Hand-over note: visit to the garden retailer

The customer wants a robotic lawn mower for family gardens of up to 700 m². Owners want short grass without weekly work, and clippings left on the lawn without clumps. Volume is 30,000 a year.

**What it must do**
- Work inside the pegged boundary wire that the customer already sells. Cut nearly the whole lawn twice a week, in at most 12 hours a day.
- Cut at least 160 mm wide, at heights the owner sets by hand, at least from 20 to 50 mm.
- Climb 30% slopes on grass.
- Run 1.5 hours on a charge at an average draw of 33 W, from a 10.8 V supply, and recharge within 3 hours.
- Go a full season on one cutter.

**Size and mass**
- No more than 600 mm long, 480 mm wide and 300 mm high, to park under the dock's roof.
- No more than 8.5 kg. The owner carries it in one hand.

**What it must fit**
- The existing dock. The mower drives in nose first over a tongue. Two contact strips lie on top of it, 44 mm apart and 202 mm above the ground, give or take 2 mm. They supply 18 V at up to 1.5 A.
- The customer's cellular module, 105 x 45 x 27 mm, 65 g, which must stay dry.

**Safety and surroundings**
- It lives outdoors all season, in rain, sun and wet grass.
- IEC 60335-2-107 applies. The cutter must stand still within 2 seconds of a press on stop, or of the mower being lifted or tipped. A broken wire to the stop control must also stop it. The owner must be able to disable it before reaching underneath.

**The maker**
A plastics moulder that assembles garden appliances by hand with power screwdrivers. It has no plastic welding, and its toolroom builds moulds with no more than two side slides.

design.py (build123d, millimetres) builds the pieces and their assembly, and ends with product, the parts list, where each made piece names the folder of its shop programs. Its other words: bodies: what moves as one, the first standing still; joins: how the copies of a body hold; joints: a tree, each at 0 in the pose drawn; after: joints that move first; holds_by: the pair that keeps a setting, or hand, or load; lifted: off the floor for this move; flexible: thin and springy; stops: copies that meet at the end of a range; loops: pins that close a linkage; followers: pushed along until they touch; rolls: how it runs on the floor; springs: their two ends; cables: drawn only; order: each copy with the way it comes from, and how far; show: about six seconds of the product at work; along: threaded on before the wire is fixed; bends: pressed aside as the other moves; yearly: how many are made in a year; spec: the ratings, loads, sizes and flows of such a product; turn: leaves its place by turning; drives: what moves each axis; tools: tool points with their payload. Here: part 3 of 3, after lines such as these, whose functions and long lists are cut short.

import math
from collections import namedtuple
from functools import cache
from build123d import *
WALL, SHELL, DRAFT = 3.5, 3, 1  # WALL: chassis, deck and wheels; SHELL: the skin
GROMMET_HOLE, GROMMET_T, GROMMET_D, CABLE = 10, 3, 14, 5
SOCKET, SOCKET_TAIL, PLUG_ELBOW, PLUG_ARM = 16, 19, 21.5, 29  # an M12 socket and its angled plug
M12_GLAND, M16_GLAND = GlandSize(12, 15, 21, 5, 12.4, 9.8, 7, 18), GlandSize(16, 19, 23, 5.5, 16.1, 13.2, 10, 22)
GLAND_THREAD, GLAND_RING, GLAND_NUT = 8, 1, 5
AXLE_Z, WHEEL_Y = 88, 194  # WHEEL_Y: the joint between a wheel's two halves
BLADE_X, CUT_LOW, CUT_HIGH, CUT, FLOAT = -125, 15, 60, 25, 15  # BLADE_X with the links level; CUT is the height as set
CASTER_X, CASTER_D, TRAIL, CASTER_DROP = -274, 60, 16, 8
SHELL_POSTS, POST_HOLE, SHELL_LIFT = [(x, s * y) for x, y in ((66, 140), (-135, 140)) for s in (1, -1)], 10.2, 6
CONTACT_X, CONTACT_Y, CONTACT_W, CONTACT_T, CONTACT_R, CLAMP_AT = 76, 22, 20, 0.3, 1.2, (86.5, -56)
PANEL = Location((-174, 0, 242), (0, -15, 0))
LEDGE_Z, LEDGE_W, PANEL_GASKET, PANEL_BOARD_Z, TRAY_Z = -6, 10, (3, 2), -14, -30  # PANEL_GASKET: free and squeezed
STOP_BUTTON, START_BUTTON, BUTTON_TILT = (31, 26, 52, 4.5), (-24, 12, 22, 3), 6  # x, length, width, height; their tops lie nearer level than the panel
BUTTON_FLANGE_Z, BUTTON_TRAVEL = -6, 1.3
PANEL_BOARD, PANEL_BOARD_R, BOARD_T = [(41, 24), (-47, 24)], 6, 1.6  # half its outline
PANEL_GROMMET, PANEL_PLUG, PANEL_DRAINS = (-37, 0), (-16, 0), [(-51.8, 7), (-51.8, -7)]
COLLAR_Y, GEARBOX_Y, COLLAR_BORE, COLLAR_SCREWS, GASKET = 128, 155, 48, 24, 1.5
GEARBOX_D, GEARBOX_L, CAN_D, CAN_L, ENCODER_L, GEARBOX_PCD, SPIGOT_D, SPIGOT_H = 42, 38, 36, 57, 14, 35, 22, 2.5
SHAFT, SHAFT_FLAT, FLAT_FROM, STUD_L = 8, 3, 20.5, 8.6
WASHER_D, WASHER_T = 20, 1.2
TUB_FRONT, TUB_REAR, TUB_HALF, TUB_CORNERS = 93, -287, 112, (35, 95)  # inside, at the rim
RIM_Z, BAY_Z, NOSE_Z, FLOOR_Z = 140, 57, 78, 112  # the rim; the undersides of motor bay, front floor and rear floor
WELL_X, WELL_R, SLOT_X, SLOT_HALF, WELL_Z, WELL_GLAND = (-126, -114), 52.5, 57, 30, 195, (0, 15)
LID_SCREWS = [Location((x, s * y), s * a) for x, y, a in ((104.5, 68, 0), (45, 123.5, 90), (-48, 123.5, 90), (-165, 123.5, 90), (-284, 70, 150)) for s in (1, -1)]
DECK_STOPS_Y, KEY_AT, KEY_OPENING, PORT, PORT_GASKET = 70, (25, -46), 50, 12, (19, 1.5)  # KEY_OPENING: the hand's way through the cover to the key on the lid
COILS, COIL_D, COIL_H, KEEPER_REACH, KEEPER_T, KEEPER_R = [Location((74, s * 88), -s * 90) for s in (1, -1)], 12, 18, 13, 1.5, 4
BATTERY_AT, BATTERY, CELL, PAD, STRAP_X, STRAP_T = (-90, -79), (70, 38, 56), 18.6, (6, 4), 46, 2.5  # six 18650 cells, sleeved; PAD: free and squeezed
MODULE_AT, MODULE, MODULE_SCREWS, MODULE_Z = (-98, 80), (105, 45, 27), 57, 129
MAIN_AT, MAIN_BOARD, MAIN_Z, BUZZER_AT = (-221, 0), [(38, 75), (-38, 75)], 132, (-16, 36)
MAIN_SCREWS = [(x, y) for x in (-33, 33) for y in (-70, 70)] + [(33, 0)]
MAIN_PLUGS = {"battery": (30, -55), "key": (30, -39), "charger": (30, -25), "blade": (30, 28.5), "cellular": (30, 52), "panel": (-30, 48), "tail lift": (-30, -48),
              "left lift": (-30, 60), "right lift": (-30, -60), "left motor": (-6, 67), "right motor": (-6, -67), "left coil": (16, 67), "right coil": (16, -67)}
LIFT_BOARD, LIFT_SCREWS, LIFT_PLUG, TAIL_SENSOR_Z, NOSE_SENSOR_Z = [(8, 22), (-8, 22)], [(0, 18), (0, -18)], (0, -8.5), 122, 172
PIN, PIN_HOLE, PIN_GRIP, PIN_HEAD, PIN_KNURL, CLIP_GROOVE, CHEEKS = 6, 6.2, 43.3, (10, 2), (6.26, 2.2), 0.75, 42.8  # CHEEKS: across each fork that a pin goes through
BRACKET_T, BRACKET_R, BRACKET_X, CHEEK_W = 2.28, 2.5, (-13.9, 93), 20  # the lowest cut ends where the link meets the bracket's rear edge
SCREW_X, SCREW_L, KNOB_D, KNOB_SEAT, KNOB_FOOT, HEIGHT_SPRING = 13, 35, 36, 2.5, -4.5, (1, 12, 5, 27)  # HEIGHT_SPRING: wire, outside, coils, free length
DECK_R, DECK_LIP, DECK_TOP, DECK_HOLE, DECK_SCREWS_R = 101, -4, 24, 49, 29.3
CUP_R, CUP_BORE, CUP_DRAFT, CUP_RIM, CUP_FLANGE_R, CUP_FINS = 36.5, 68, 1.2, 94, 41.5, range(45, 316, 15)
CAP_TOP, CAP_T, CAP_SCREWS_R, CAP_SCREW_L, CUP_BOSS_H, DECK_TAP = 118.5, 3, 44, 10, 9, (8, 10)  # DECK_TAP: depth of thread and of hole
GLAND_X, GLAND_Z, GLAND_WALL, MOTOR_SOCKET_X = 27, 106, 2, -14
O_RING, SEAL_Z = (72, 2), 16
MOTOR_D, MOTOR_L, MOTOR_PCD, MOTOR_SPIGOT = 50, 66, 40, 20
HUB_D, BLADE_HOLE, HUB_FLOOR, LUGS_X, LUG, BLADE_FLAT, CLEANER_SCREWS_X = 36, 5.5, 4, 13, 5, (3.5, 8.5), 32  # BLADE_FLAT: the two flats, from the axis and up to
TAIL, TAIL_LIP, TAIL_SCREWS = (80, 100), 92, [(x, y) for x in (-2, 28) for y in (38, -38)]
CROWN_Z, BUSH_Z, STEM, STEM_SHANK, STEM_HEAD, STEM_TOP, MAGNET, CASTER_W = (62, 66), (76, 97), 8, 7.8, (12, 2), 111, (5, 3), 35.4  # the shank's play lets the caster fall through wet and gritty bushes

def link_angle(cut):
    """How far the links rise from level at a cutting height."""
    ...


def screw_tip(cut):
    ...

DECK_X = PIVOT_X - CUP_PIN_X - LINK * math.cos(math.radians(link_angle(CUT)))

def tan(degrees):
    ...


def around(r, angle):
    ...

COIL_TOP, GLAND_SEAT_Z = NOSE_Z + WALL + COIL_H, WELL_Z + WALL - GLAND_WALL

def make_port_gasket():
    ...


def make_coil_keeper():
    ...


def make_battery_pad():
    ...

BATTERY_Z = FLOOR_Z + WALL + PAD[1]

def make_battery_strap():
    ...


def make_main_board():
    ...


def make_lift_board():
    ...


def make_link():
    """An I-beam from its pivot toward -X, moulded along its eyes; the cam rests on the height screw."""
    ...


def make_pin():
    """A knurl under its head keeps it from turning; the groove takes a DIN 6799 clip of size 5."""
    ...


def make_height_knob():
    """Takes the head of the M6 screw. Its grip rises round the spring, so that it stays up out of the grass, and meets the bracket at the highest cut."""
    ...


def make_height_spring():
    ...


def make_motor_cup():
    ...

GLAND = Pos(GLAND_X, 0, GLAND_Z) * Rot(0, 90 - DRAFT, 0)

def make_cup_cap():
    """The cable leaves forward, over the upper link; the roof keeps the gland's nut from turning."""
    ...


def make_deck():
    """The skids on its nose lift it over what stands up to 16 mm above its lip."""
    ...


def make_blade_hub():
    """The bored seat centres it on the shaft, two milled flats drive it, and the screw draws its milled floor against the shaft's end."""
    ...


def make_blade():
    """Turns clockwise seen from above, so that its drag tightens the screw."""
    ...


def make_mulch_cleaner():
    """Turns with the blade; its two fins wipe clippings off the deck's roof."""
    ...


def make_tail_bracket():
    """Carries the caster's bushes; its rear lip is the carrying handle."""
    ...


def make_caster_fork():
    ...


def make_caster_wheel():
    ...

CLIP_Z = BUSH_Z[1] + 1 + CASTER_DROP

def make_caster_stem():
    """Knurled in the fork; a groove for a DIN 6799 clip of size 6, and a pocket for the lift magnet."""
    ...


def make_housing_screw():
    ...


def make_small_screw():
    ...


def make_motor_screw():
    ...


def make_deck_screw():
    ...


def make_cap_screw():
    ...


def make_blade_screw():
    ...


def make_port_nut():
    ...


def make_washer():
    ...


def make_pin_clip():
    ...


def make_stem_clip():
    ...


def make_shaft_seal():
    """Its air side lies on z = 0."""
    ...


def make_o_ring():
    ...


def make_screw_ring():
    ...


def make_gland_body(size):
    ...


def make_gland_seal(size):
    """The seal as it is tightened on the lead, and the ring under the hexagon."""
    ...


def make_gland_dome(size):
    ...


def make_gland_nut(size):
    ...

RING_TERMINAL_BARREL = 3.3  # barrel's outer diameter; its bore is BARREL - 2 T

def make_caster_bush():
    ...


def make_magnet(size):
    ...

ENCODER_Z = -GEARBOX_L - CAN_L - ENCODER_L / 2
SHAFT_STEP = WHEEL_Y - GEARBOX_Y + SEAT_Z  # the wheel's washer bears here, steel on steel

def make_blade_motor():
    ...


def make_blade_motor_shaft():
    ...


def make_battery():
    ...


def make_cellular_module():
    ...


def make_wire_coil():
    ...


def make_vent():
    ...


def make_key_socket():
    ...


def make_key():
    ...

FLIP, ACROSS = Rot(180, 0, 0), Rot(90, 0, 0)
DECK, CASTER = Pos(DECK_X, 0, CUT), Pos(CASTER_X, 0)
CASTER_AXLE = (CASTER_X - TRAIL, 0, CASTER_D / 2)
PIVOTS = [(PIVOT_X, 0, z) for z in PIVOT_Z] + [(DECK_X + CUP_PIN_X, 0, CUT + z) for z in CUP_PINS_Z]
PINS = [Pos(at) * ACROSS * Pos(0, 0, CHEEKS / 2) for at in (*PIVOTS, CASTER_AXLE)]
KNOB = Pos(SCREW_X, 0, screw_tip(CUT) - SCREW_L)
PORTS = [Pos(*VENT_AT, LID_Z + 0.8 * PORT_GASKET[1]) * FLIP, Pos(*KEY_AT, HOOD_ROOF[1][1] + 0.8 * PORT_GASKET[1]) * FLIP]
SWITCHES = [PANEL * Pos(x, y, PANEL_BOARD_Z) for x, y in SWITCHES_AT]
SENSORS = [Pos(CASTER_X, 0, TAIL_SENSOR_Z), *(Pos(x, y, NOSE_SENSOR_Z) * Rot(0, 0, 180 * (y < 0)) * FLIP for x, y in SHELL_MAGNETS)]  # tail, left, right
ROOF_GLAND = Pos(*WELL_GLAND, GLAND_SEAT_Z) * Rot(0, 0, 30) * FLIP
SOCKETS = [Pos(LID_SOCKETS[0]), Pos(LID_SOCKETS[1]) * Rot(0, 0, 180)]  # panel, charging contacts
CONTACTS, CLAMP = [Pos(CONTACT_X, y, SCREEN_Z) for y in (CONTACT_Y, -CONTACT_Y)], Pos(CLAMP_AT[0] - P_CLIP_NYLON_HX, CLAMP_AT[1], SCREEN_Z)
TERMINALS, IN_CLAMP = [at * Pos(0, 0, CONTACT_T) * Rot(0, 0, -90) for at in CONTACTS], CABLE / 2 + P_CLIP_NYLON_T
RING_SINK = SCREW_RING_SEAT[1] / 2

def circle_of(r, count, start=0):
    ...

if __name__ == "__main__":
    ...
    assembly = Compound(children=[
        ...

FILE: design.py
        KNOB * make_height_knob(),  # Height knob-1
        KNOB * Pos(0, 0, KNOB_SEAT) * make_height_spring(),  # Height spring-1
        *[Pos(at) * Rot(0, link_angle(CUT), 0) * ACROSS * make_link() for at in PIVOTS[:2]],  # Link
        *[at * make_pin() for at in PINS],  # Pin
        *[at * Pos(0, 0, -PIN_GRIP - 0.72) * Rot(0, 0, 180) * make_pin_clip() for at in PINS],  # Pin clip
        DECK * make_motor_cup(),  # Motor cup-1
        DECK * Pos(0, 0, CUP_RIM - 0.5) * make_o_ring(),  # O-ring-1
        DECK * make_cup_cap(),  # Cup cap-1
        *[DECK * hole * Pos(0, 0, CUP_RIM + CAP_T) * make_cap_screw() for hole in circle_of(CAP_SCREWS_R, 3, 60)],  # Cap screw
        DECK * GLAND * make_gland_body(M12_GLAND),  # Gland-1
        DECK * GLAND * make_gland_seal(M12_GLAND),  # Gland seal-1
        DECK * GLAND * make_gland_dome(M12_GLAND),  # Gland dome-1
        DECK * GLAND * Rot(0, 0, 30) * make_gland_nut(M12_GLAND),  # Gland nut-1
        ROOF_GLAND * make_gland_body(M16_GLAND),  # Roof gland-1
        ROOF_GLAND * make_gland_seal(M16_GLAND),  # Roof gland seal-1
        ROOF_GLAND * make_gland_dome(M16_GLAND),  # Roof gland dome-1
        ROOF_GLAND * make_gland_nut(M16_GLAND),  # Roof gland nut-1
        DECK * Pos(0, 0, SEAL_Z) * make_shaft_seal(),  # Blade seal-1
        DECK * Pos(0, 0, DECK_TOP + WALL) * make_blade_motor(),  # Blade motor-1
        DECK * make_blade_motor_shaft(),  # Blade motor shaft-1
        DECK * make_deck(),  # Deck-1
        *[DECK * hole * Pos(0, 0, DECK_TOP - WALL) * FLIP * make_deck_screw() for hole in circle_of(DECK_SCREWS_R, 3)],  # Deck screw
        *[DECK * hole * Pos(0, 0, DECK_TOP) * FLIP * make_motor_screw() for hole in circle_of(MOTOR_PCD / 2, 4, 45)],  # Motor screw
        *[DECK * hole * Pos(0, 0, DECK_TOP + WALL - RING_SINK) * make_screw_ring() for hole in circle_of(MOTOR_PCD / 2, 4, 45)],  # Motor O-ring
        DECK * make_blade_hub(),  # Blade hub-1
        DECK * make_blade(),  # Blade-1
        DECK * make_mulch_cleaner(),  # Mulch cleaner-1
        *[DECK * hole * FLIP * make_housing_screw() for hole in circle_of(CLEANER_SCREWS_X, 2)],  # Cleaner screw
        DECK * Pos(0, 0, -WASHER_T) * make_washer(),  # Blade washer-1
        DECK * Pos(0, 0, -WASHER_T) * FLIP * make_blade_screw(),  # Blade screw-1
        CASTER * make_tail_bracket(),  # Tail bracket-1
        *[CASTER * Pos(x, y, FLOOR_Z - WALL) * FLIP * make_housing_screw() for x, y in TAIL_SCREWS],  # Tail screw
        *[CASTER * Pos(0, 0, z) * way * make_caster_bush() for z, way in zip(BUSH_Z, (FLIP, Location()))],  # Caster bush
        CASTER * make_caster_fork(),  # Caster fork-1
        CASTER * make_caster_stem(),  # Caster stem-1
        CASTER * Pos(0, 0, CLIP_Z) * make_stem_clip(),  # Stem clip-1
        CASTER * Pos(0, 0, STEM_TOP - MAGNET[1]) * make_magnet(MAGNET),  # Lift magnet-1
        Pos(CASTER_AXLE) * ACROSS * make_caster_wheel(),  # Caster wheel-1
        Pos(*MAIN_AT, MAIN_Z) * make_main_board(),  # Main board-1
        *[Pos(*MAIN_AT, MAIN_Z + BOARD_T) * Pos(at) * make_small_screw() for at in MAIN_SCREWS],  # Board screw
        *[at * make_lift_board() for at in SENSORS],  # Lift board
        *[at * Pos(x, y, BOARD_T) * make_small_screw() for at in SENSORS for x, y in LIFT_SCREWS],  # Sensor screw
        Pos(*BATTERY_AT, FLOOR_Z + WALL) * make_battery_pad(),  # Battery pad-1
        Pos(*BATTERY_AT, BATTERY_Z) * make_battery(),  # Battery-1
        Pos(*BATTERY_AT, MODULE_Z) * make_battery_strap(),  # Battery strap-1
        *[Pos(*BATTERY_AT, MODULE_Z + STRAP_T) * hole * make_housing_screw() for hole in circle_of(STRAP_X, 2)],  # Strap screw
        Pos(*MODULE_AT, MODULE_Z) * make_cellular_module(),  # Cellular module-1
        *[Pos(*MODULE_AT, MODULE_Z + STRAP_T) * hole * make_housing_screw() for hole in circle_of(MODULE_SCREWS, 2)],  # Module screw
        *[at * Pos(0, 0, NOSE_Z + WALL) * make_wire_coil() for at in COILS],  # Wire coil
        *[at * Pos(0, 0, COIL_TOP) * make_coil_keeper() for at in COILS],  # Coil keeper
        *[at * Pos(KEEPER_REACH, 0, COIL_TOP + KEEPER_T) * make_small_screw() for at in COILS],  # Keeper screw
        PORTS[0] * make_vent(),  # Vent-1
        PORTS[1] * make_key_socket(),  # Key socket-1
        PORTS[1] * make_key(),  # Disabling key-1
        *[at * make_port_gasket() for at in PORTS],  # Port gasket
        *[at * Pos(0, 0, 0.8 * PORT_GASKET[1] + WALL) * make_port_nut() for at in PORTS],  # Port nut
    ])


# ==== Product
def copies(name, count, first=1):
    return [f"{name}-{k}" for k in range(first, first + count)]


def made(name, material, finish, **more):
    return {name: {"folder": name.lower().replace(" ", "_"), "material": material, "finish": finish, **more}}


def thread(male, d, pitch, z0, z1, at=(0, 0)):
    return {"male": male, "d": d, "pitch": pitch, "from": [*at, z0], "to": [*at, z1]}


def put(what, way=None, travel=30):
    return {"put": [what] if isinstance(what, str) else what, **({"from": list(way), "travel": travel} if way else {})}


def group(name, way, travel, *steps, first=()):
    """Built aside, then put in place; the ends of its leads go in first, while it waits close by."""
    return [{"group": name, "steps": [s for step in steps for s in (step if isinstance(step, list) else [step])]}, *first, put("@" + name, way, travel)]


def place(at, *local):
    return tuple((at * Pos(*local)).position)


def cable(d, finish, corners, moving=0, on="shell", start="frame"):
    """A cable through its corners, each rounded to four diameters; its last few points ride on another body."""
    points = [Vector(p) for p in corners]
    ways = [(b - a).normalized() for a, b in zip(points, points[1:])]
    through = [(points[0], ways[0])]
    for corner, after, u, v in zip(points[1:], points[2:], ways, ways[1:]):
        reach = min(4 * d * tan(u.get_angle(v) / 2), (corner - through[-1][0]).length - 0.5, 0.65 * (after - corner).length)
        through += [(corner - u * reach, u), (corner + v * reach, v)]
    through.append((points[-1], ways[-1]))
    return {"d": d, "finish": finish, "through": [[on if k >= len(through) - moving else start, [round(v, 1) for v in p], [round(v, 3) for v in way]] for k, (p, way) in enumerate(through)]}


def knob_turn(cut):
    return 360 * (screw_tip(cut) - screw_tip(CUT))


def deck_rise(cut):
    return link_angle(cut) - link_angle(CUT)


def from_plug(name, rise, aside=0):
    x, y = MAIN_AT[0] + MAIN_PLUGS[name][0], MAIN_PLUGS[name][1] + aside
    return [(x, y, MAIN_Z + BOARD_T), (x, y, rise)]


def along(at, height, *reaches):
    """Points on a fitting's own X, at a height over its seat."""
    return [place(at, reach, 0, height) for reach in reaches]


def down_onto(x, y, z, start):
    return [(x, y, start), (x, y, z)]


X, Y, Z = Vector(1, 0, 0), Vector(0, 1, 0), Vector(0, 0, 1)
OUT_OF_PANEL, LANE_Y = Plane(PANEL).z_dir, TUB_HALF - 5.5
GREEN, CHARCOAL, BLACK, RED = "#0d5c45 plastic", "#3c3c3e plastic", "#303032 plastic", "#d8201c plastic"
GEARMOTOR = "planetary gear motor 42 mm, brushed, 12 V 12 W, 1:150, 33 rpm, 2 N m, Hall encoder"

BLADE_MOTOR = "brushed DC motor 50 mm, 12 V, 3400 rpm, 35 W, 100 W peak, two ball bearings, thermal cut-out"
SWITCH = {key: f"sealed tactile switch 6.2 x 6.2 x 4.3 with a soft actuator, normally {rest}, switches at 0.5 mm of 1.4, 2 N" for key, rest in (("Stop", "closed"), ("Start", "open"))}
KEY, TERMINAL = "disabling key with a 10 A fuse 5 x 20, and its sealed M12 holder", "crimp ring terminal M3, red, 0.5-1.5 mm2"
CODING = {"Panel": "A-coded, 5 pins, 4 A", "Power": "T-coded, 4 pins, 12 A"}  # neither plug enters the other's socket
SEAL = {"bought": "rotary shaft seal 8 x 22 x 7, type A, nbr", "material": "rubber", "finish": "black rubber", "grams": 5.1}
WASHER = {"bought": "large or penny washer M5, 20 x 1.2, zinc steel", "material": "mild steel", "finish": "zinc steel", "grams": 2.75}
DRIVES, KEYS = (("left", 1, 1), ("right", 2, -1)), ("Stop", "Start")
PLUNGERS = {"left stop switch": ("Stop", 1), "right stop switch": ("Stop", 2), "start switch": ("Start", 1)}
ROOF_GLAND_SET = ["Roof gland-1", "Roof gland seal-1", "Roof gland dome-1"]


def gland_pieces(name, size, thinnest, grams):
    unit = {"bought": f"nylon IP68 cable gland M{size.thread} x 1.5 for {thinnest} to {size.cable} mm, tightened on a {CABLE} mm lead", "material": "pa6", "finish": "light grey"}
    neck = size.neck, 1.5, size.hexagon + 1, 0.66 * size.high
    return {name: {**unit, "grams": grams[0], "threads": [thread(True, size.thread, 1.5, GLAND_RING, GLAND_RING - GLAND_THREAD), thread(True, *neck)]},
            f"{name} seal": {**unit, "material": "rubber", "finish": "black", "grams": grams[1]}, f"{name} dome": {**unit, "grams": grams[2], "threads": [thread(False, *neck)]},
            f"{name} nut": {**unit, "grams": grams[3], "threads": [thread(False, size.thread, 1.5, -GLAND_WALL, -GLAND_WALL - GLAND_NUT)]}}


def drive_steps(side, n, s):
    """A tube in the seal's empty seat backs the inner ring while the shaft goes in; the seal follows, over a sleeve that covers the stud and the flat."""
    return [*group(f"{side} drive", Y * s, 90, put(f"Motor carrier-{n}"), put([f"Bearing outer ring-{n}", f"Bearing inner ring-{n}"], Y * s),
                   put(copies("Gearbox O-ring", 4, 4 * n - 3), -Y * s, 50),
                   put([f"Gearmotor-{n}", f"Gearmotor shaft-{n}"], -Y * s, 100), put(copies("Gearbox screw", 4, 4 * n - 3), Y * s),
                   put(f"Wheel seal-{n}", Y * s, 50), put(f"Carrier gasket-{n}", -Y * s, 100)),
            put(copies("Carrier screw", 4, 4 * n - 3), Y * s)]


def wheel_steps(side, n, s):
    return [put(f"Wheel hub-{n}", Y * s, 50), *group(f"{side} wheel", Y * s, 70, put(f"Wheel-{n}"), put(f"Wheel ring-{n}", -Y * s), put(copies("Ring screw", 3, 3 * n - 2), -Y * s)),
            put(f"Wheel washer-{n}", Y * s), put(f"Wheel nut-{n}", Y * s), put(f"Hub plug-{n}", Y * s)]


product = {
    "name": "Robotic lawn mower",
    "yearly": 30000,
    "pieces": {
        **made("Cover", "ASA", GREEN), **made("Skirt", "PP-GF30", CHARCOAL), **made("Chassis", "PP-GF30", BLACK), **made("Chassis lid", "PP-GF30", BLACK),
        **made("Lid seal", "rubber EPDM", "black rubber"), **made("Charging contact", "phosphor bronze", "nickel"),
        **made("Bezel", "PC", "#505054 plastic"), **made("Stop button", "ASA", RED), **made("Start button", "ASA", RED), **made("Panel tray", "ASA", BLACK),
        **made("Panel gasket", "foam", "black foam"), **made("Key mat", "silicone", "black rubber"),
        **made("Panel board", "FR4", "green"), **made("Main board", "FR4", "green"), **made("Lift board", "FR4", "green"),
        **made("Motor carrier", "PBT-GF30", BLACK), **made("Carrier gasket", "rubber EPDM", "black rubber"), **made("Wheel hub", "sintered stainless steel", "stainless steel"),
        **made("Wheel", "PP-GF30", BLACK), **made("Wheel ring", "PP-GF30", BLACK), **made("Hub plug", "PP", BLACK),
        **made("Link bracket", "structural steel S355", "zinc steel"), **made("Link", "PA6-GF30", BLACK), **made("Pin", "stainless steel 304", "stainless steel"),
        **made("Height knob", "acetal (POM)", RED), **made("Height spring", "stainless steel 304", "stainless steel"),
        **made("Motor cup", "aluminium A380", "aluminium", threads=[
            *(thread(False, 3, 0.5, CUP_RIM, CUP_RIM - CUP_BOSS_H, around(CAP_SCREWS_R, 60 + 120 * k)) for k in range(3)),
            *(thread(False, 4, 0.7, DECK_TOP, DECK_TOP + DECK_TAP[0], around(DECK_SCREWS_R, 120 * k)) for k in range(3))]),
        **made("Cup cap", "PP-GF30", BLACK), **made("Deck", "PP-GF30", BLACK),
        **made("Blade hub", "aluminium A380", "aluminium"), **made("Blade", "alloy steel 42CrMo4", "zinc steel"), **made("Mulch cleaner", "PA6", BLACK),
        **made("Tail bracket", "PA6-GF30", BLACK), **made("Caster fork", "PA6-GF30", BLACK), **made("Caster wheel", "PA6", BLACK), **made("Caster stem", "stainless steel 304", "stainless steel"),
        **made("Battery strap", "PP-GF30", BLACK), **made("Battery pad", "foam", "black foam"), **made("Port gasket", "rubber EPDM", "black rubber"), **made("Coil keeper", "PC", BLACK),
        **{f"{use} screw": {"bought": "TAPPING 3.9x13"} for use in ("Lid", "Skirt", "Cover", "Carrier", "Ring", "Bracket", "Cleaner", "Tail", "Strap", "Module", "Clamp")},
        **{f"{use} screw": {"bought": "TAPPING 2.9x9.5"} for use in ("Contact", "Board", "Sensor", "Keeper")},
        "Panel screw": {"bought": "TAPPING 2.9x13"},
        # the machine screws and the stop nut go in with thread lock
        "Gearbox screw": {"bought": "ISO4762 M4x10"}, "Motor screw": {"bought": "ISO7380 M4x8"}, "Deck screw": {"bought": "ISO7380 M4x10"}, "Cap screw": {"bought": f"ISO7380 M3x{CAP_SCREW_L}"},
        "Blade screw": {"bought": "ISO7380 M5x12"}, "Height screw": {"bought": f"ISO4017 M6x{SCREW_L}"},
        "Wheel nut": {"bought": "ISO7040 M5"}, "Port nut": {"bought": "ISO4035 M12x1.5"}, "Clinch nut": {"bought": "CLINCH M6"}, "Stop nut": {"bought": "ISO4035 M6"}, "Wheel washer": WASHER, "Blade washer": WASHER, "Skirt washer": WASHER,
        "Pin clip": {"bought": "DIN6799 5"}, "Stem clip": {"bought": "DIN6799 6"}, "Bearing outer ring": {"bought": "BEARING 698"}, "Bearing inner ring": {"bought": "BEARING 698"},
        "Wheel seal": SEAL, "Blade seal": SEAL, "O-ring": {"bought": "ORING 72x2"}, "Lift magnet": {"bought": "MAGNET 5x3"}, "Shell magnet": {"bought": "MAGNET 10x5"},
        "Grommet": {"bought": "push-in rubber grommet for a 10 mm hole, 10 x 5, 3 mm panel", "material": "rubber", "finish": "black rubber", "grams": 0.9},
        **{f"{use} O-ring": {"bought": "ORING 4x1"} for use in ("Gearbox", "Motor")},
        **{f"{use} socket": {"bought": f"circular connector M12, {coding}, panel, front mount", "material": "brass", "finish": "nickel", "grams": 21,
                             "threads": [thread(True, SOCKET, 1.5, -15, 0), thread(False, PORT, 1, -5, 4)]} for use, coding in CODING.items()},
        **{f"{use} plug": {"bought": f"circular cable plug M12, {coding}, angled", "material": "PA6", "finish": "black plastic", "grams": 23, "threads": [thread(True, PORT, 1, -4.5, 4)]} for use, coding in CODING.items()},
        "Socket nut": {"bought": "locknut M16 x 1.5, 19 mm across flats", "material": "brass", "finish": "nickel", "grams": 2.8, "threads": [thread(False, SOCKET, 1.5, 0, 3)]},
        **gland_pieces("Gland", M12_GLAND, 3.5, (2, 0.6, 1.3, 1)), **gland_pieces("Roof gland", M16_GLAND, 4.5, (3.3, 1, 2.1, 1.3)),
        "Cable clamp": {"bought": "nylon P-clip 5 mm, 10 wide, M4, black", "material": "pa6", "finish": "black plastic", "grams": 0.6, "flexible": True},
        "Terminal": {"bought": TERMINAL, "material": "copper, tinned", "finish": "tin", "grams": 0.42}, "Terminal sleeve": {"bought": TERMINAL, "material": "pvc", "finish": RED, "grams": 0.08},
        "Caster bush": {"bought": "flanged plain bush 8 x 10 x 5.5, flange 15, plastic", "material": "filled pa6 with solid lubricant", "finish": "dark grey plastic", "grams": 0.37},
        "Gearmotor": {"bought": GEARMOTOR, "material": "steel and zinc", "finish": "zinc steel", "grams": 490, "threads": [thread(False, 4, 0.7, 0, -8, around(GEARBOX_PCD / 2, 45 + 90 * k)) for k in range(4)]},
        "Gearmotor shaft": {"bought": GEARMOTOR, "material": "steel C45", "finish": "steel", "grams": 25, "threads": [thread(True, 5, 0.8, SHAFT_STEP + STUD_L, SHAFT_STEP)]},
        "Blade motor": {"bought": BLADE_MOTOR, "material": "zinc steel", "finish": "zinc steel", "grams": 530, "threads": [thread(False, 4, 0.7, 0, 7, around(MOTOR_PCD / 2, 45 + 90 * k)) for k in range(4)]},
        "Blade motor shaft": {"bought": BLADE_MOTOR, "material": "steel C45", "finish": "steel", "grams": 16, "threads": [thread(False, 5, 0.8, HUB_FLOOR, HUB_FLOOR + 10)]},
        "Battery": {"bought": "lithium-ion battery pack 10.8 V 5 Ah, 3S2P 18650, with protection board, thermistor and fuse", "material": "cells", "finish": "blue plastic", "grams": 310},
        "Cellular module": {"bought": "cellular module with aerial, 12 V 2 W, serial link", "material": "ABS", "finish": "grey plastic", "grams": 65},
        "Wire coil": {"bought": "ferrite pick-up coil 100 mH, 12 x 18, with leads", "material": "ferrite", "finish": "black plastic", "grams": 9},
        "Vent": {"bought": "membrane vent M12 x 1.5, IP67", "material": "PA6", "finish": "black plastic", "grams": 3, "threads": [thread(True, PORT, 1.5, 11, 0)]},
        "Key socket": {"bought": KEY, "material": "PA6", "finish": "black plastic", "grams": 6, "threads": [thread(True, PORT, 1.5, 12, 0), thread(False, 8, 1, -3, 5)]},
        "Disabling key": {"bought": KEY, "material": "PA6", "finish": RED, "grams": 5, "threads": [thread(True, 8, 1, 3, -3)]},
        **{f"{key} {part}": {"bought": SWITCH[key], "material": "PA6", "finish": finish, "grams": grams} for key in KEYS for part, finish, grams in (("switch", "black plastic", 0.4), ("plunger", "grey plastic", 0.1))},
    },
    "bodies": {
        "frame": ["Chassis-1"],
        "shell": ["Skirt-1", "Cover-1", *copies("Cover screw", 6), *copies("Skirt screw", 4), *copies("Skirt washer", 4), "Cable clamp-1", "Clamp screw-1",
                  *(copy for name in ("Shell magnet", "Charging contact", "Terminal", "Terminal sleeve", "Contact screw", "Stop switch") for copy in copies(name, 2)),
                  "Panel gasket-1", "Bezel-1", "Key mat-1", "Start switch-1", "Panel board-1", "Panel tray-1", "Grommet-1", *copies("Panel screw", 4)],
        **{f"{side} wheel": [f"{name}-{n}" for name in ("Gearmotor shaft", "Bearing inner ring", "Wheel hub", "Wheel", "Wheel ring", "Wheel washer", "Wheel nut", "Hub plug")] + copies("Ring screw", 3, 3 * n - 2) for side, n, _ in DRIVES},
        "knob": ["Height screw-1", "Height knob-1", "Stop nut-1"],
        "lower link": ["Link-1"],
        "upper link": ["Link-2"],
        "deck": ["Motor cup-1", "O-ring-1", "Cup cap-1", "Gland-1", "Gland seal-1", "Gland dome-1", "Gland nut-1", *copies("Motor O-ring", 4), "Blade seal-1", "Blade motor-1", "Deck-1", *copies("Cap screw", 3), *copies("Deck screw", 3), *copies("Motor screw", 4), *copies("Pin", 2, 3), *copies("Pin clip", 2, 3)],
        "blade": ["Blade motor shaft-1", "Blade hub-1", "Blade-1", "Mulch cleaner-1", "Blade washer-1", "Blade screw-1", *copies("Cleaner screw", 2)],
        "caster": ["Caster fork-1", "Caster stem-1", "Stem clip-1", "Lift magnet-1", "Pin-5", "Pin clip-5"],
        "caster wheel": ["Caster wheel-1"],
        **{f"{key.lower()} button": [f"{key} button-1"] for key in KEYS},
        **{name: [f"{key} plunger-{n}"] for name, (key, n) in PLUNGERS.items()},
    },
    "joins": [
        ["Grommet-1", "Panel tray-1", "snap"],
        *(join for k, fork in enumerate(["Link bracket-1"] * 2 + ["Motor cup-1"] * 2 + ["Caster fork-1"], 1) for join in ([f"Pin-{k}", fork, "press"], [f"Pin clip-{k}", f"Pin-{k}", "snap"])),
        *([f"{a}-{n}", f"{b}-{n}", "press"] for n in (1, 2) for a, b in (("Bearing outer ring", "Motor carrier"), ("Wheel seal", "Motor carrier"), ("Bearing inner ring", "Gearmotor shaft"))),
        *([f"Hub plug-{n}", f"Wheel-{n}", "snap"] for n in (1, 2)),
        *([f"{a}-{n}", b, how] for n in (1, 2) for a, b, how in (("Caster bush", "Tail bracket-1", "press"), ("Shell magnet", "Skirt-1", "press"))),
        *([f"{key} switch-{n}", "Panel board-1", "solder"] for key, n in PLUNGERS.values()), ["Key mat-1", "Panel tray-1", "press"],
        ["Stem clip-1", "Caster stem-1", "snap"], ["Caster stem-1", "Caster fork-1", "press"], ["Lift magnet-1", "Caster stem-1", "glue"],
        ["Clinch nut-1", "Link bracket-1", "press"], ["Height screw-1", "Height knob-1", "press"], ["Blade seal-1", "Motor cup-1", "press"],
    ],
    "joints": [
        *({"name": f"{side} wheel", "type": "hinge", "on": "frame", "moves": f"{side} wheel", "at": [0, s * WHEEL_Y, AXLE_Z], "axis": [0, 1, 0]} for side, _, s in DRIVES),
        {"name": "cut height", "type": "screw", "on": "frame", "moves": "knob", "at": [SCREW_X, 0, NOSE_Z], "axis": [0, 0, 1], "pitch": 1,
         "range": [knob_turn(CUT_LOW), knob_turn(CUT_HIGH)], "after": {"deck float": deck_rise(CUT_HIGH)}, "holds_by": ["Height spring-1", "Height knob-1"]},
        {"name": "deck float", "type": "hinge", "on": "frame", "moves": "lower link", "at": list(PIVOTS[0]), "axis": [0, 1, 0],
         "range": [deck_rise(CUT_LOW), deck_rise(CUT_HIGH + FLOAT)], "after": {"cut height": knob_turn(CUT_LOW)}, "holds_by": ["Link-1", "Height screw-1"]},  # only its weight keeps it on the screw
        {"name": "upper link", "type": "hinge", "on": "frame", "moves": "upper link", "at": list(PIVOTS[1]), "axis": [0, 1, 0]},
        {"name": "deck level", "type": "hinge", "on": "lower link", "moves": "deck", "at": list(PIVOTS[2]), "axis": [0, 1, 0]},
        {"name": "blade", "type": "hinge", "on": "deck", "moves": "blade", "at": [DECK_X, 0, CUT], "axis": [0, 0, -1]},
        {"name": "caster", "type": "turn-slide", "on": "frame", "moves": "caster", "at": [CASTER_X, 0, BUSH_Z[0]], "axis": [0, 0, 1], "range": {"slide": [-CASTER_DROP, 0], "turn": [-180, 180]}, "lifted": True},
        {"name": "caster roll", "type": "hinge", "on": "caster", "moves": "caster wheel", "at": list(CASTER_AXLE), "axis": [0, 1, 0]},
        {"name": "shell lift", "type": "slide", "on": "frame", "moves": "shell", "at": [*SHELL_POSTS[0], RIM_Z], "axis": [0, 0, 1], "range": [0, SHELL_LIFT], "holds_by": "hand"},  # the posts' play also lets one end or side rise alone
        *({"name": name, "type": "slide", "on": "shell", "moves": name, "at": list(at.position), "axis": list(-OUT_OF_PANEL), "range": [0, BUTTON_TRAVEL]} for name, at in zip(PLUNGERS, SWITCHES)),
        *({"name": f"{key.lower()} button", "type": "slide", "on": "shell", "moves": f"{key.lower()} button", "at": list(place(PANEL, x, 0, BUTTON_FLANGE_Z)), "axis": list(-OUT_OF_PANEL), "range": [0, BUTTON_TRAVEL],
           "holds_by": ["Key mat-1", f"{key} button-1"]} for key, (x, *_) in zip(KEYS, (STOP_BUTTON, START_BUTTON))),
    ],
    "loops": [{"between": ["upper link", "deck"], "at": list(PIVOTS[3]), "axis": [0, 1, 0]}],
    "followers": [{"joint": name, "between": [f"{key} plunger-{n}", f"{key} button-1"], "toward": -1} for name, (key, n) in PLUNGERS.items()],
    "bends": [["Key mat-1", f"{key} button-1"] for key in KEYS],
    "stops": [
        {"joint": "cut height", "at": knob_turn(CUT_HIGH), "between": ["Height knob-1", "Link bracket-1"]}, {"joint": "cut height", "at": knob_turn(CUT_LOW), "between": ["Stop nut-1", "Clinch nut-1"]},
        {"joint": "deck float", "at": deck_rise(CUT_LOW), "between": ["Link-1", "Link bracket-1"]}, {"joint": "deck float", "at": deck_rise(CUT_HIGH + FLOAT), "between": ["Deck-1", "Chassis-1"]},
        {"joint": "caster.slide", "at": -CASTER_DROP, "between": ["Stem clip-1", "Caster bush-2"]}, {"joint": "caster.slide", "at": 0, "between": ["Caster fork-1", "Caster bush-1"]},
        {"joint": "shell lift", "at": 0, "between": ["Skirt-1", "Chassis-1"]}, {"joint": "shell lift", "at": SHELL_LIFT, "between": ["Skirt washer-1", "Chassis-1"]},
        *({"joint": f"{key.lower()} button", "at": at, "between": [f"{key} button-1", meets]} for key in KEYS for at, meets in ((0, "Bezel-1"), (BUTTON_TRAVEL, "Key mat-1"))),
    ],
    "springs": [
        {"copy": "Height spring-1", "from": ["knob", list(place(KNOB, 0, 0, KNOB_SEAT))], "to": ["frame", [SCREW_X, 0, NOSE_Z - BRACKET_T]]},
    ],
    "drives": [  # speeds at the battery's 10.8 V
        *({"joint": f"{side} wheel", "by": [f"Gearmotor-{n}", f"Gearmotor shaft-{n}"], "rated": 2, "peak": 4, "speed": 180} for side, n, _ in DRIVES),
        {"joint": "blade", "by": ["Blade motor-1", "Blade motor shaft-1"], "rated": 0.1, "peak": 0.25, "speed": 18000},
    ],
    "tools": [{"on": "Blade-1", "at": [DECK_X, 0, CUT], "payload_kg": 0}],
    "rolls": {"along": [1, 0, 0], "wheels": [["left wheel", "Wheel ring-1"], ["right wheel", "Wheel ring-2"], ["caster roll", "Caster wheel-1"]]},
    # Rails. VBAT 10.8 V, 3 A mean: battery, through the disabling key's fuse, to the main board; the controller keeps the motors' sum under 10 A. +3V3, 0.3 A: step-down converter on the main board.
    # VDRIVE 10.8 V, 4.2 A peak: VBAT through a transistor that only the run latch turns on.
    # Charging, 18 V 1.5 A from the dock: two contacts, a two-core lead to the lid's right socket, fuse, diode and a charger that needs no controller, 12.6 V 1.8 A, to the battery's side of the key; it watches the pack's thermistor.
    # Wheel motors, 1.1 A and 2.1 A peak each: one H-bridge each on VDRIVE; motor and Hall encoder share a six-core cable. Brake: the bridge shorts the motor.
    # Blade motor, 3 A and 8 A peak: a relay and a transistor in series; a two-core lead through the gland in the well's roof, with a loop for height and float. Brake: the relay, once it drops, shorts the motor through 0.33 ohm.
    # Stop button: two normally closed switches in series. Either of them, or a broken core, clears the run latch, which cuts VDRIVE and drops the relay; only the start button sets it again. Both share a four-core lead to the lid's left socket.
    # Lift sensors, three cores each: linear Hall sensors over the caster's magnet and under the shell's two. Wire coils: a twisted pair each, to the amplifiers. Cellular module: switched VBAT and a serial link. Tilt and impact: accelerometer on the board.
    "cables": [
        cable(5, "red rubber", [*from_plug("battery", 162), (-160, -64.5, 162), (BATTERY_AT[0] - BATTERY[0] / 2, -64.5, 162)]),
        cable(4.5, "red rubber", [*from_plug("key", 171), (-180, -88, 171), (-162, -98, 137), (-138, -LANE_Y, 133), (15, -LANE_Y, 133), *down_onto(*place(PORTS[1], 0, 0, 30), 170)]),
        *(lead for (side, _, s), coil in zip(DRIVES, COILS) for lead in (
            cable(4.5, "black rubber", [*from_plug(f"{side} motor", 163), (-196, s * 92, 158), (-165, s * LANE_Y, 128), (-28, s * LANE_Y, 128), *down_onto(0, s * (GEARBOX_Y + ENCODER_Z), AXLE_Z + CAN_D / 2 + 2, 134)]),
            cable(3, "grey rubber", [*from_plug(f"{side} coil", 152), (-192, s * 86, 144), (-172, s * LANE_Y, 123), (45, s * LANE_Y, 123), *down_onto(*place(coil, 0, 0, COIL_TOP), 123)]))),
        *(lead for s, colour in ((-1, "red rubber"), (1, "black rubber")) for lead in (
            cable(2.2, colour, [*from_plug("charger", 174, 1.2 * s), (-160, -54 + 1.2 * s, 174), (-120, -60 + 1.2 * s, 190), (-60, -52 + 1.2 * s, 196), *down_onto(*place(SOCKETS[1], 0, -1.2 * s, -15), 196)]),
            cable(2.2, colour, [place(CLAMP, 1.2 * s, 5, IN_CLAMP), *([(CONTACT_X + 1.2, -43, 209.7), (CONTACT_X + 5, -33, 214), (CONTACT_X + 5, -12, 214)] if s > 0 else []),
                                *along(TERMINALS[s < 0], RING_TERMINAL_BARREL / 2, *((23.5, 9) if s > 0 else (18, 9)))], start="shell"))),
        cable(CABLE, "black rubber", [*from_plug("blade", 172), (-172, 50, 172), (-120, 60.5, 192), (-70, 52, 216), (-25, 26, 220.5), (*WELL_GLAND, 220.5),
                                      (*WELL_GLAND, 158), (0, 21, 140), (0, 21, 92), (-38, 21, 92), (-38, 21, 136), place(DECK * GLAND, 0, 0, M12_GLAND.high + 12), place(DECK, MOTOR_SOCKET_X, 0, GLAND_Z - 0.7)], 3, "deck"),
        cable(CABLE, "black rubber", [*along(SOCKETS[1], PLUG_ELBOW, PLUG_ARM - 12, 75), (-95, -90, 215), (-60, -90, 187), (0, -90, 187), (40, -90, 211), place(CLAMP, 0, -34, IN_CLAMP), place(CLAMP, 0, 5, IN_CLAMP)], 3),
        cable(CABLE, "grey rubber", [*along(SOCKETS[0], PLUG_ELBOW, PLUG_ARM - 12, 50), (45, 90, 215), (10, 88, 187), (-197, 88, 187), place(PANEL, *PANEL_GROMMET, TRAY_Z - 17), place(PANEL, *PANEL_GROMMET, TRAY_Z + 6)], 3),
        *(cable(1, "grey rubber", [place(PANEL, x, y, z) for x, z in ((PANEL_GROMMET[0], TRAY_Z + 6), (PANEL_GROMMET[0], PANEL_BOARD_Z - BOARD_T - 2.4), (PANEL_PLUG[0], PANEL_BOARD_Z - BOARD_T - 2.4))], start="shell") for y in (-1.8, -0.6, 0.6, 1.8)),
        cable(4.2, "grey rubber", [*from_plug("panel", 165), (-180, 64, 165), (-120, 64, 178), (-60, 52, 188), *down_onto(*place(SOCKETS[0], 0, 0, -SOCKET_TAIL), 188)]),
        cable(4, "grey rubber", [*from_plug("tail lift", 156), *down_onto(*place(SENSORS[0], *LIFT_PLUG, BOARD_T), 156)]),
        *(cable(4, "grey rubber", [*from_plug(f"{side} lift", 152), (-222, s * 86, 146), (-190, s * LANE_Y, 119), (32, s * LANE_Y, 119), *down_onto(*place(SENSORS[n], *LIFT_PLUG, BOARD_T), 142)]) for side, n, s in DRIVES),
        cable(3, "grey rubber", [*from_plug("cellular", 152), (-168, 70, 148), (MODULE_AT[0] - MODULE[0] / 2, 70, 148)]),
    ],
    "order": [
        put("Chassis-1"),
        put(copies("Wire coil", 2), Z, 70), put(copies("Coil keeper", 2), Z, 50), put(copies("Keeper screw", 2), Z, 50),
        *(step for drive in DRIVES for step in drive_steps(*drive)),
        *group("cutting unit", -Z, 120, put("Motor cup-1"), put("Blade seal-1", -Z), put(copies("Motor O-ring", 4), Z, 80), put(["Blade motor-1", "Blade motor shaft-1"], Z, 100), put(copies("Motor screw", 4), -Z),
               put("Deck-1", -Z, 40), put(copies("Deck screw", 3), -Z), put("O-ring-1", Z),
               group("cap", Z, 30, put("Cup cap-1"), put("Gland nut-1", -Z), put(["Gland-1", "Gland seal-1", "Gland dome-1"], Plane(GLAND).z_dir)), put(copies("Cap screw", 3), Z), put(copies("Link", 2), X), put(copies("Pin", 2, 3), -Y, 50), put(copies("Pin clip", 2, 3), X, 12),
               group("bracket", X, 80, put("Link bracket-1"), put("Clinch nut-1", Z, 10), put("Height spring-1", -Z),
                     group("knob", -Z, 50, put("Height knob-1"), put("Height screw-1", -Z, 60)), put("Stop nut-1", Z, 10)),
               put(copies("Pin", 2), -Y, 50), put(copies("Pin clip", 2), X, 12),
               first=[put(ROOF_GLAND_SET, -Z, 150), put("Roof gland nut-1", Z)]),  # the gland comes tightened on the lead, whose plug passes hole and nut and draws it up
        put(copies("Bracket screw", 4), -Z),
        *group("tail", -Z, 40, put("Tail bracket-1"), put("Caster bush-1", -Z), put("Caster bush-2", Z),
               group("caster", -Z, 50, put("Caster fork-1"), put("Caster stem-1", -Z, 60), put("Lift magnet-1", Z, 10), put("Caster wheel-1", -Z, 50), put("Pin-5", -Y, 50), put("Pin clip-5", X, 12)),
               {"put": ["Stem clip-1"], "path": [[-10, 0, 0], [0, 0, 20]]}),
        put(copies("Tail screw", 4), -Z),
        put("Lift board-1", Z), put(copies("Sensor screw", 2), Z), put("Main board-1", Z), put(copies("Board screw", len(MAIN_SCREWS)), Z), put("Cellular module-1", Z), put(copies("Module screw", 2), Z),
        put("Battery pad-1", Z), put("Battery-1", Z, 40), put("Battery strap-1", Z, 60), put(copies("Strap screw", 2), Z),
        put("Lid seal-1", Z, 70),
        *group("lid", Z, 70, put("Chassis lid-1"), put(["Panel socket-1", "Power socket-1"], Z), put(copies("Socket nut", 2), -Z), put(copies("Port gasket", 2), Z), put("Vent-1", Z), put(["Key socket-1", "Disabling key-1"], Z, 50), put(copies("Port nut", 2), -Z, 50),
               put(copies("Lift board", 2, 2), -Z, 50), put(copies("Sensor screw", 4, 3), -Z, 50)),
        put(copies("Lid screw", len(LID_SCREWS)), Z),
        *group("shell", Z, 200, put("Skirt-1"), put(copies("Shell magnet", 2), Z), put(copies("Charging contact", 2), Z), *(put([f"Terminal-{n}", f"Terminal sleeve-{n}"], Z) for n in (1, 2)), put(copies("Contact screw", 2), Z), put("Cable clamp-1", Z), put("Clamp screw-1", Z),
               group("top", Z, 90, put("Cover-1"), put("Panel gasket-1", OUT_OF_PANEL), put("Bezel-1", OUT_OF_PANEL), put(["Stop button-1", "Start button-1"], -OUT_OF_PANEL),
                     group("tray", -OUT_OF_PANEL, 30, put("Panel tray-1"), put("Grommet-1", OUT_OF_PANEL),  # the lead's small plug passes the grommet's hole, and is plugged in before the board is laid down
                           group("keys", OUT_OF_PANEL, 30, put("Panel board-1"), *(put([f"{key} switch-{n}", f"{key} plunger-{n}"], OUT_OF_PANEL) for key, n in PLUNGERS.values())), put("Key mat-1", OUT_OF_PANEL)),
                     put(copies("Panel screw", 4), -OUT_OF_PANEL)),
               put(copies("Cover screw", 6), -Z), first=[put(["Panel plug-1", "Power plug-1"], Z)]),
        put(copies("Skirt washer", 4), -Z), put(copies("Skirt screw", 4), -Z),
        *(step for drive in DRIVES for step in wheel_steps(*drive)),
        put("Blade hub-1", -Z), *group("blade", -Z, 30, put("Blade-1"), put("Mulch cleaner-1", Z), put(copies("Cleaner screw", 2), -Z)), put("Blade washer-1", -Z), put("Blade screw-1", -Z),
    ],
    "show": [
        {"move": {"cut height": knob_turn(CUT_HIGH), "deck float": deck_rise(CUT_HIGH)}, "seconds": 1.2},
        {"move": {"start button": BUTTON_TRAVEL}, "seconds": 0.2},
        {"move": {"start button": 0, "blade": 720}, "seconds": 0.4},
        {"move": {"roll": 560, "blade": 4320}, "seconds": 2, "steady": True},
        {"move": {"roll": 440, "caster.turn": 170, "blade": 5760}, "seconds": 0.9},
        {"move": {"roll": 620, "caster.turn": 0, "blade": 7200}, "seconds": 0.9},
        {"move": {"stop button": BUTTON_TRAVEL, "blade": 7560}, "seconds": 0.3},
        {"move": {"stop button": 0, "cut height": 0, "deck float": 0}, "seconds": 0.8},
    ],
    "spec": {"size": [530, 420, 260], "grams": 7500, "volts": 10.8, "watts": 33, "run_hours": 1.5},
}
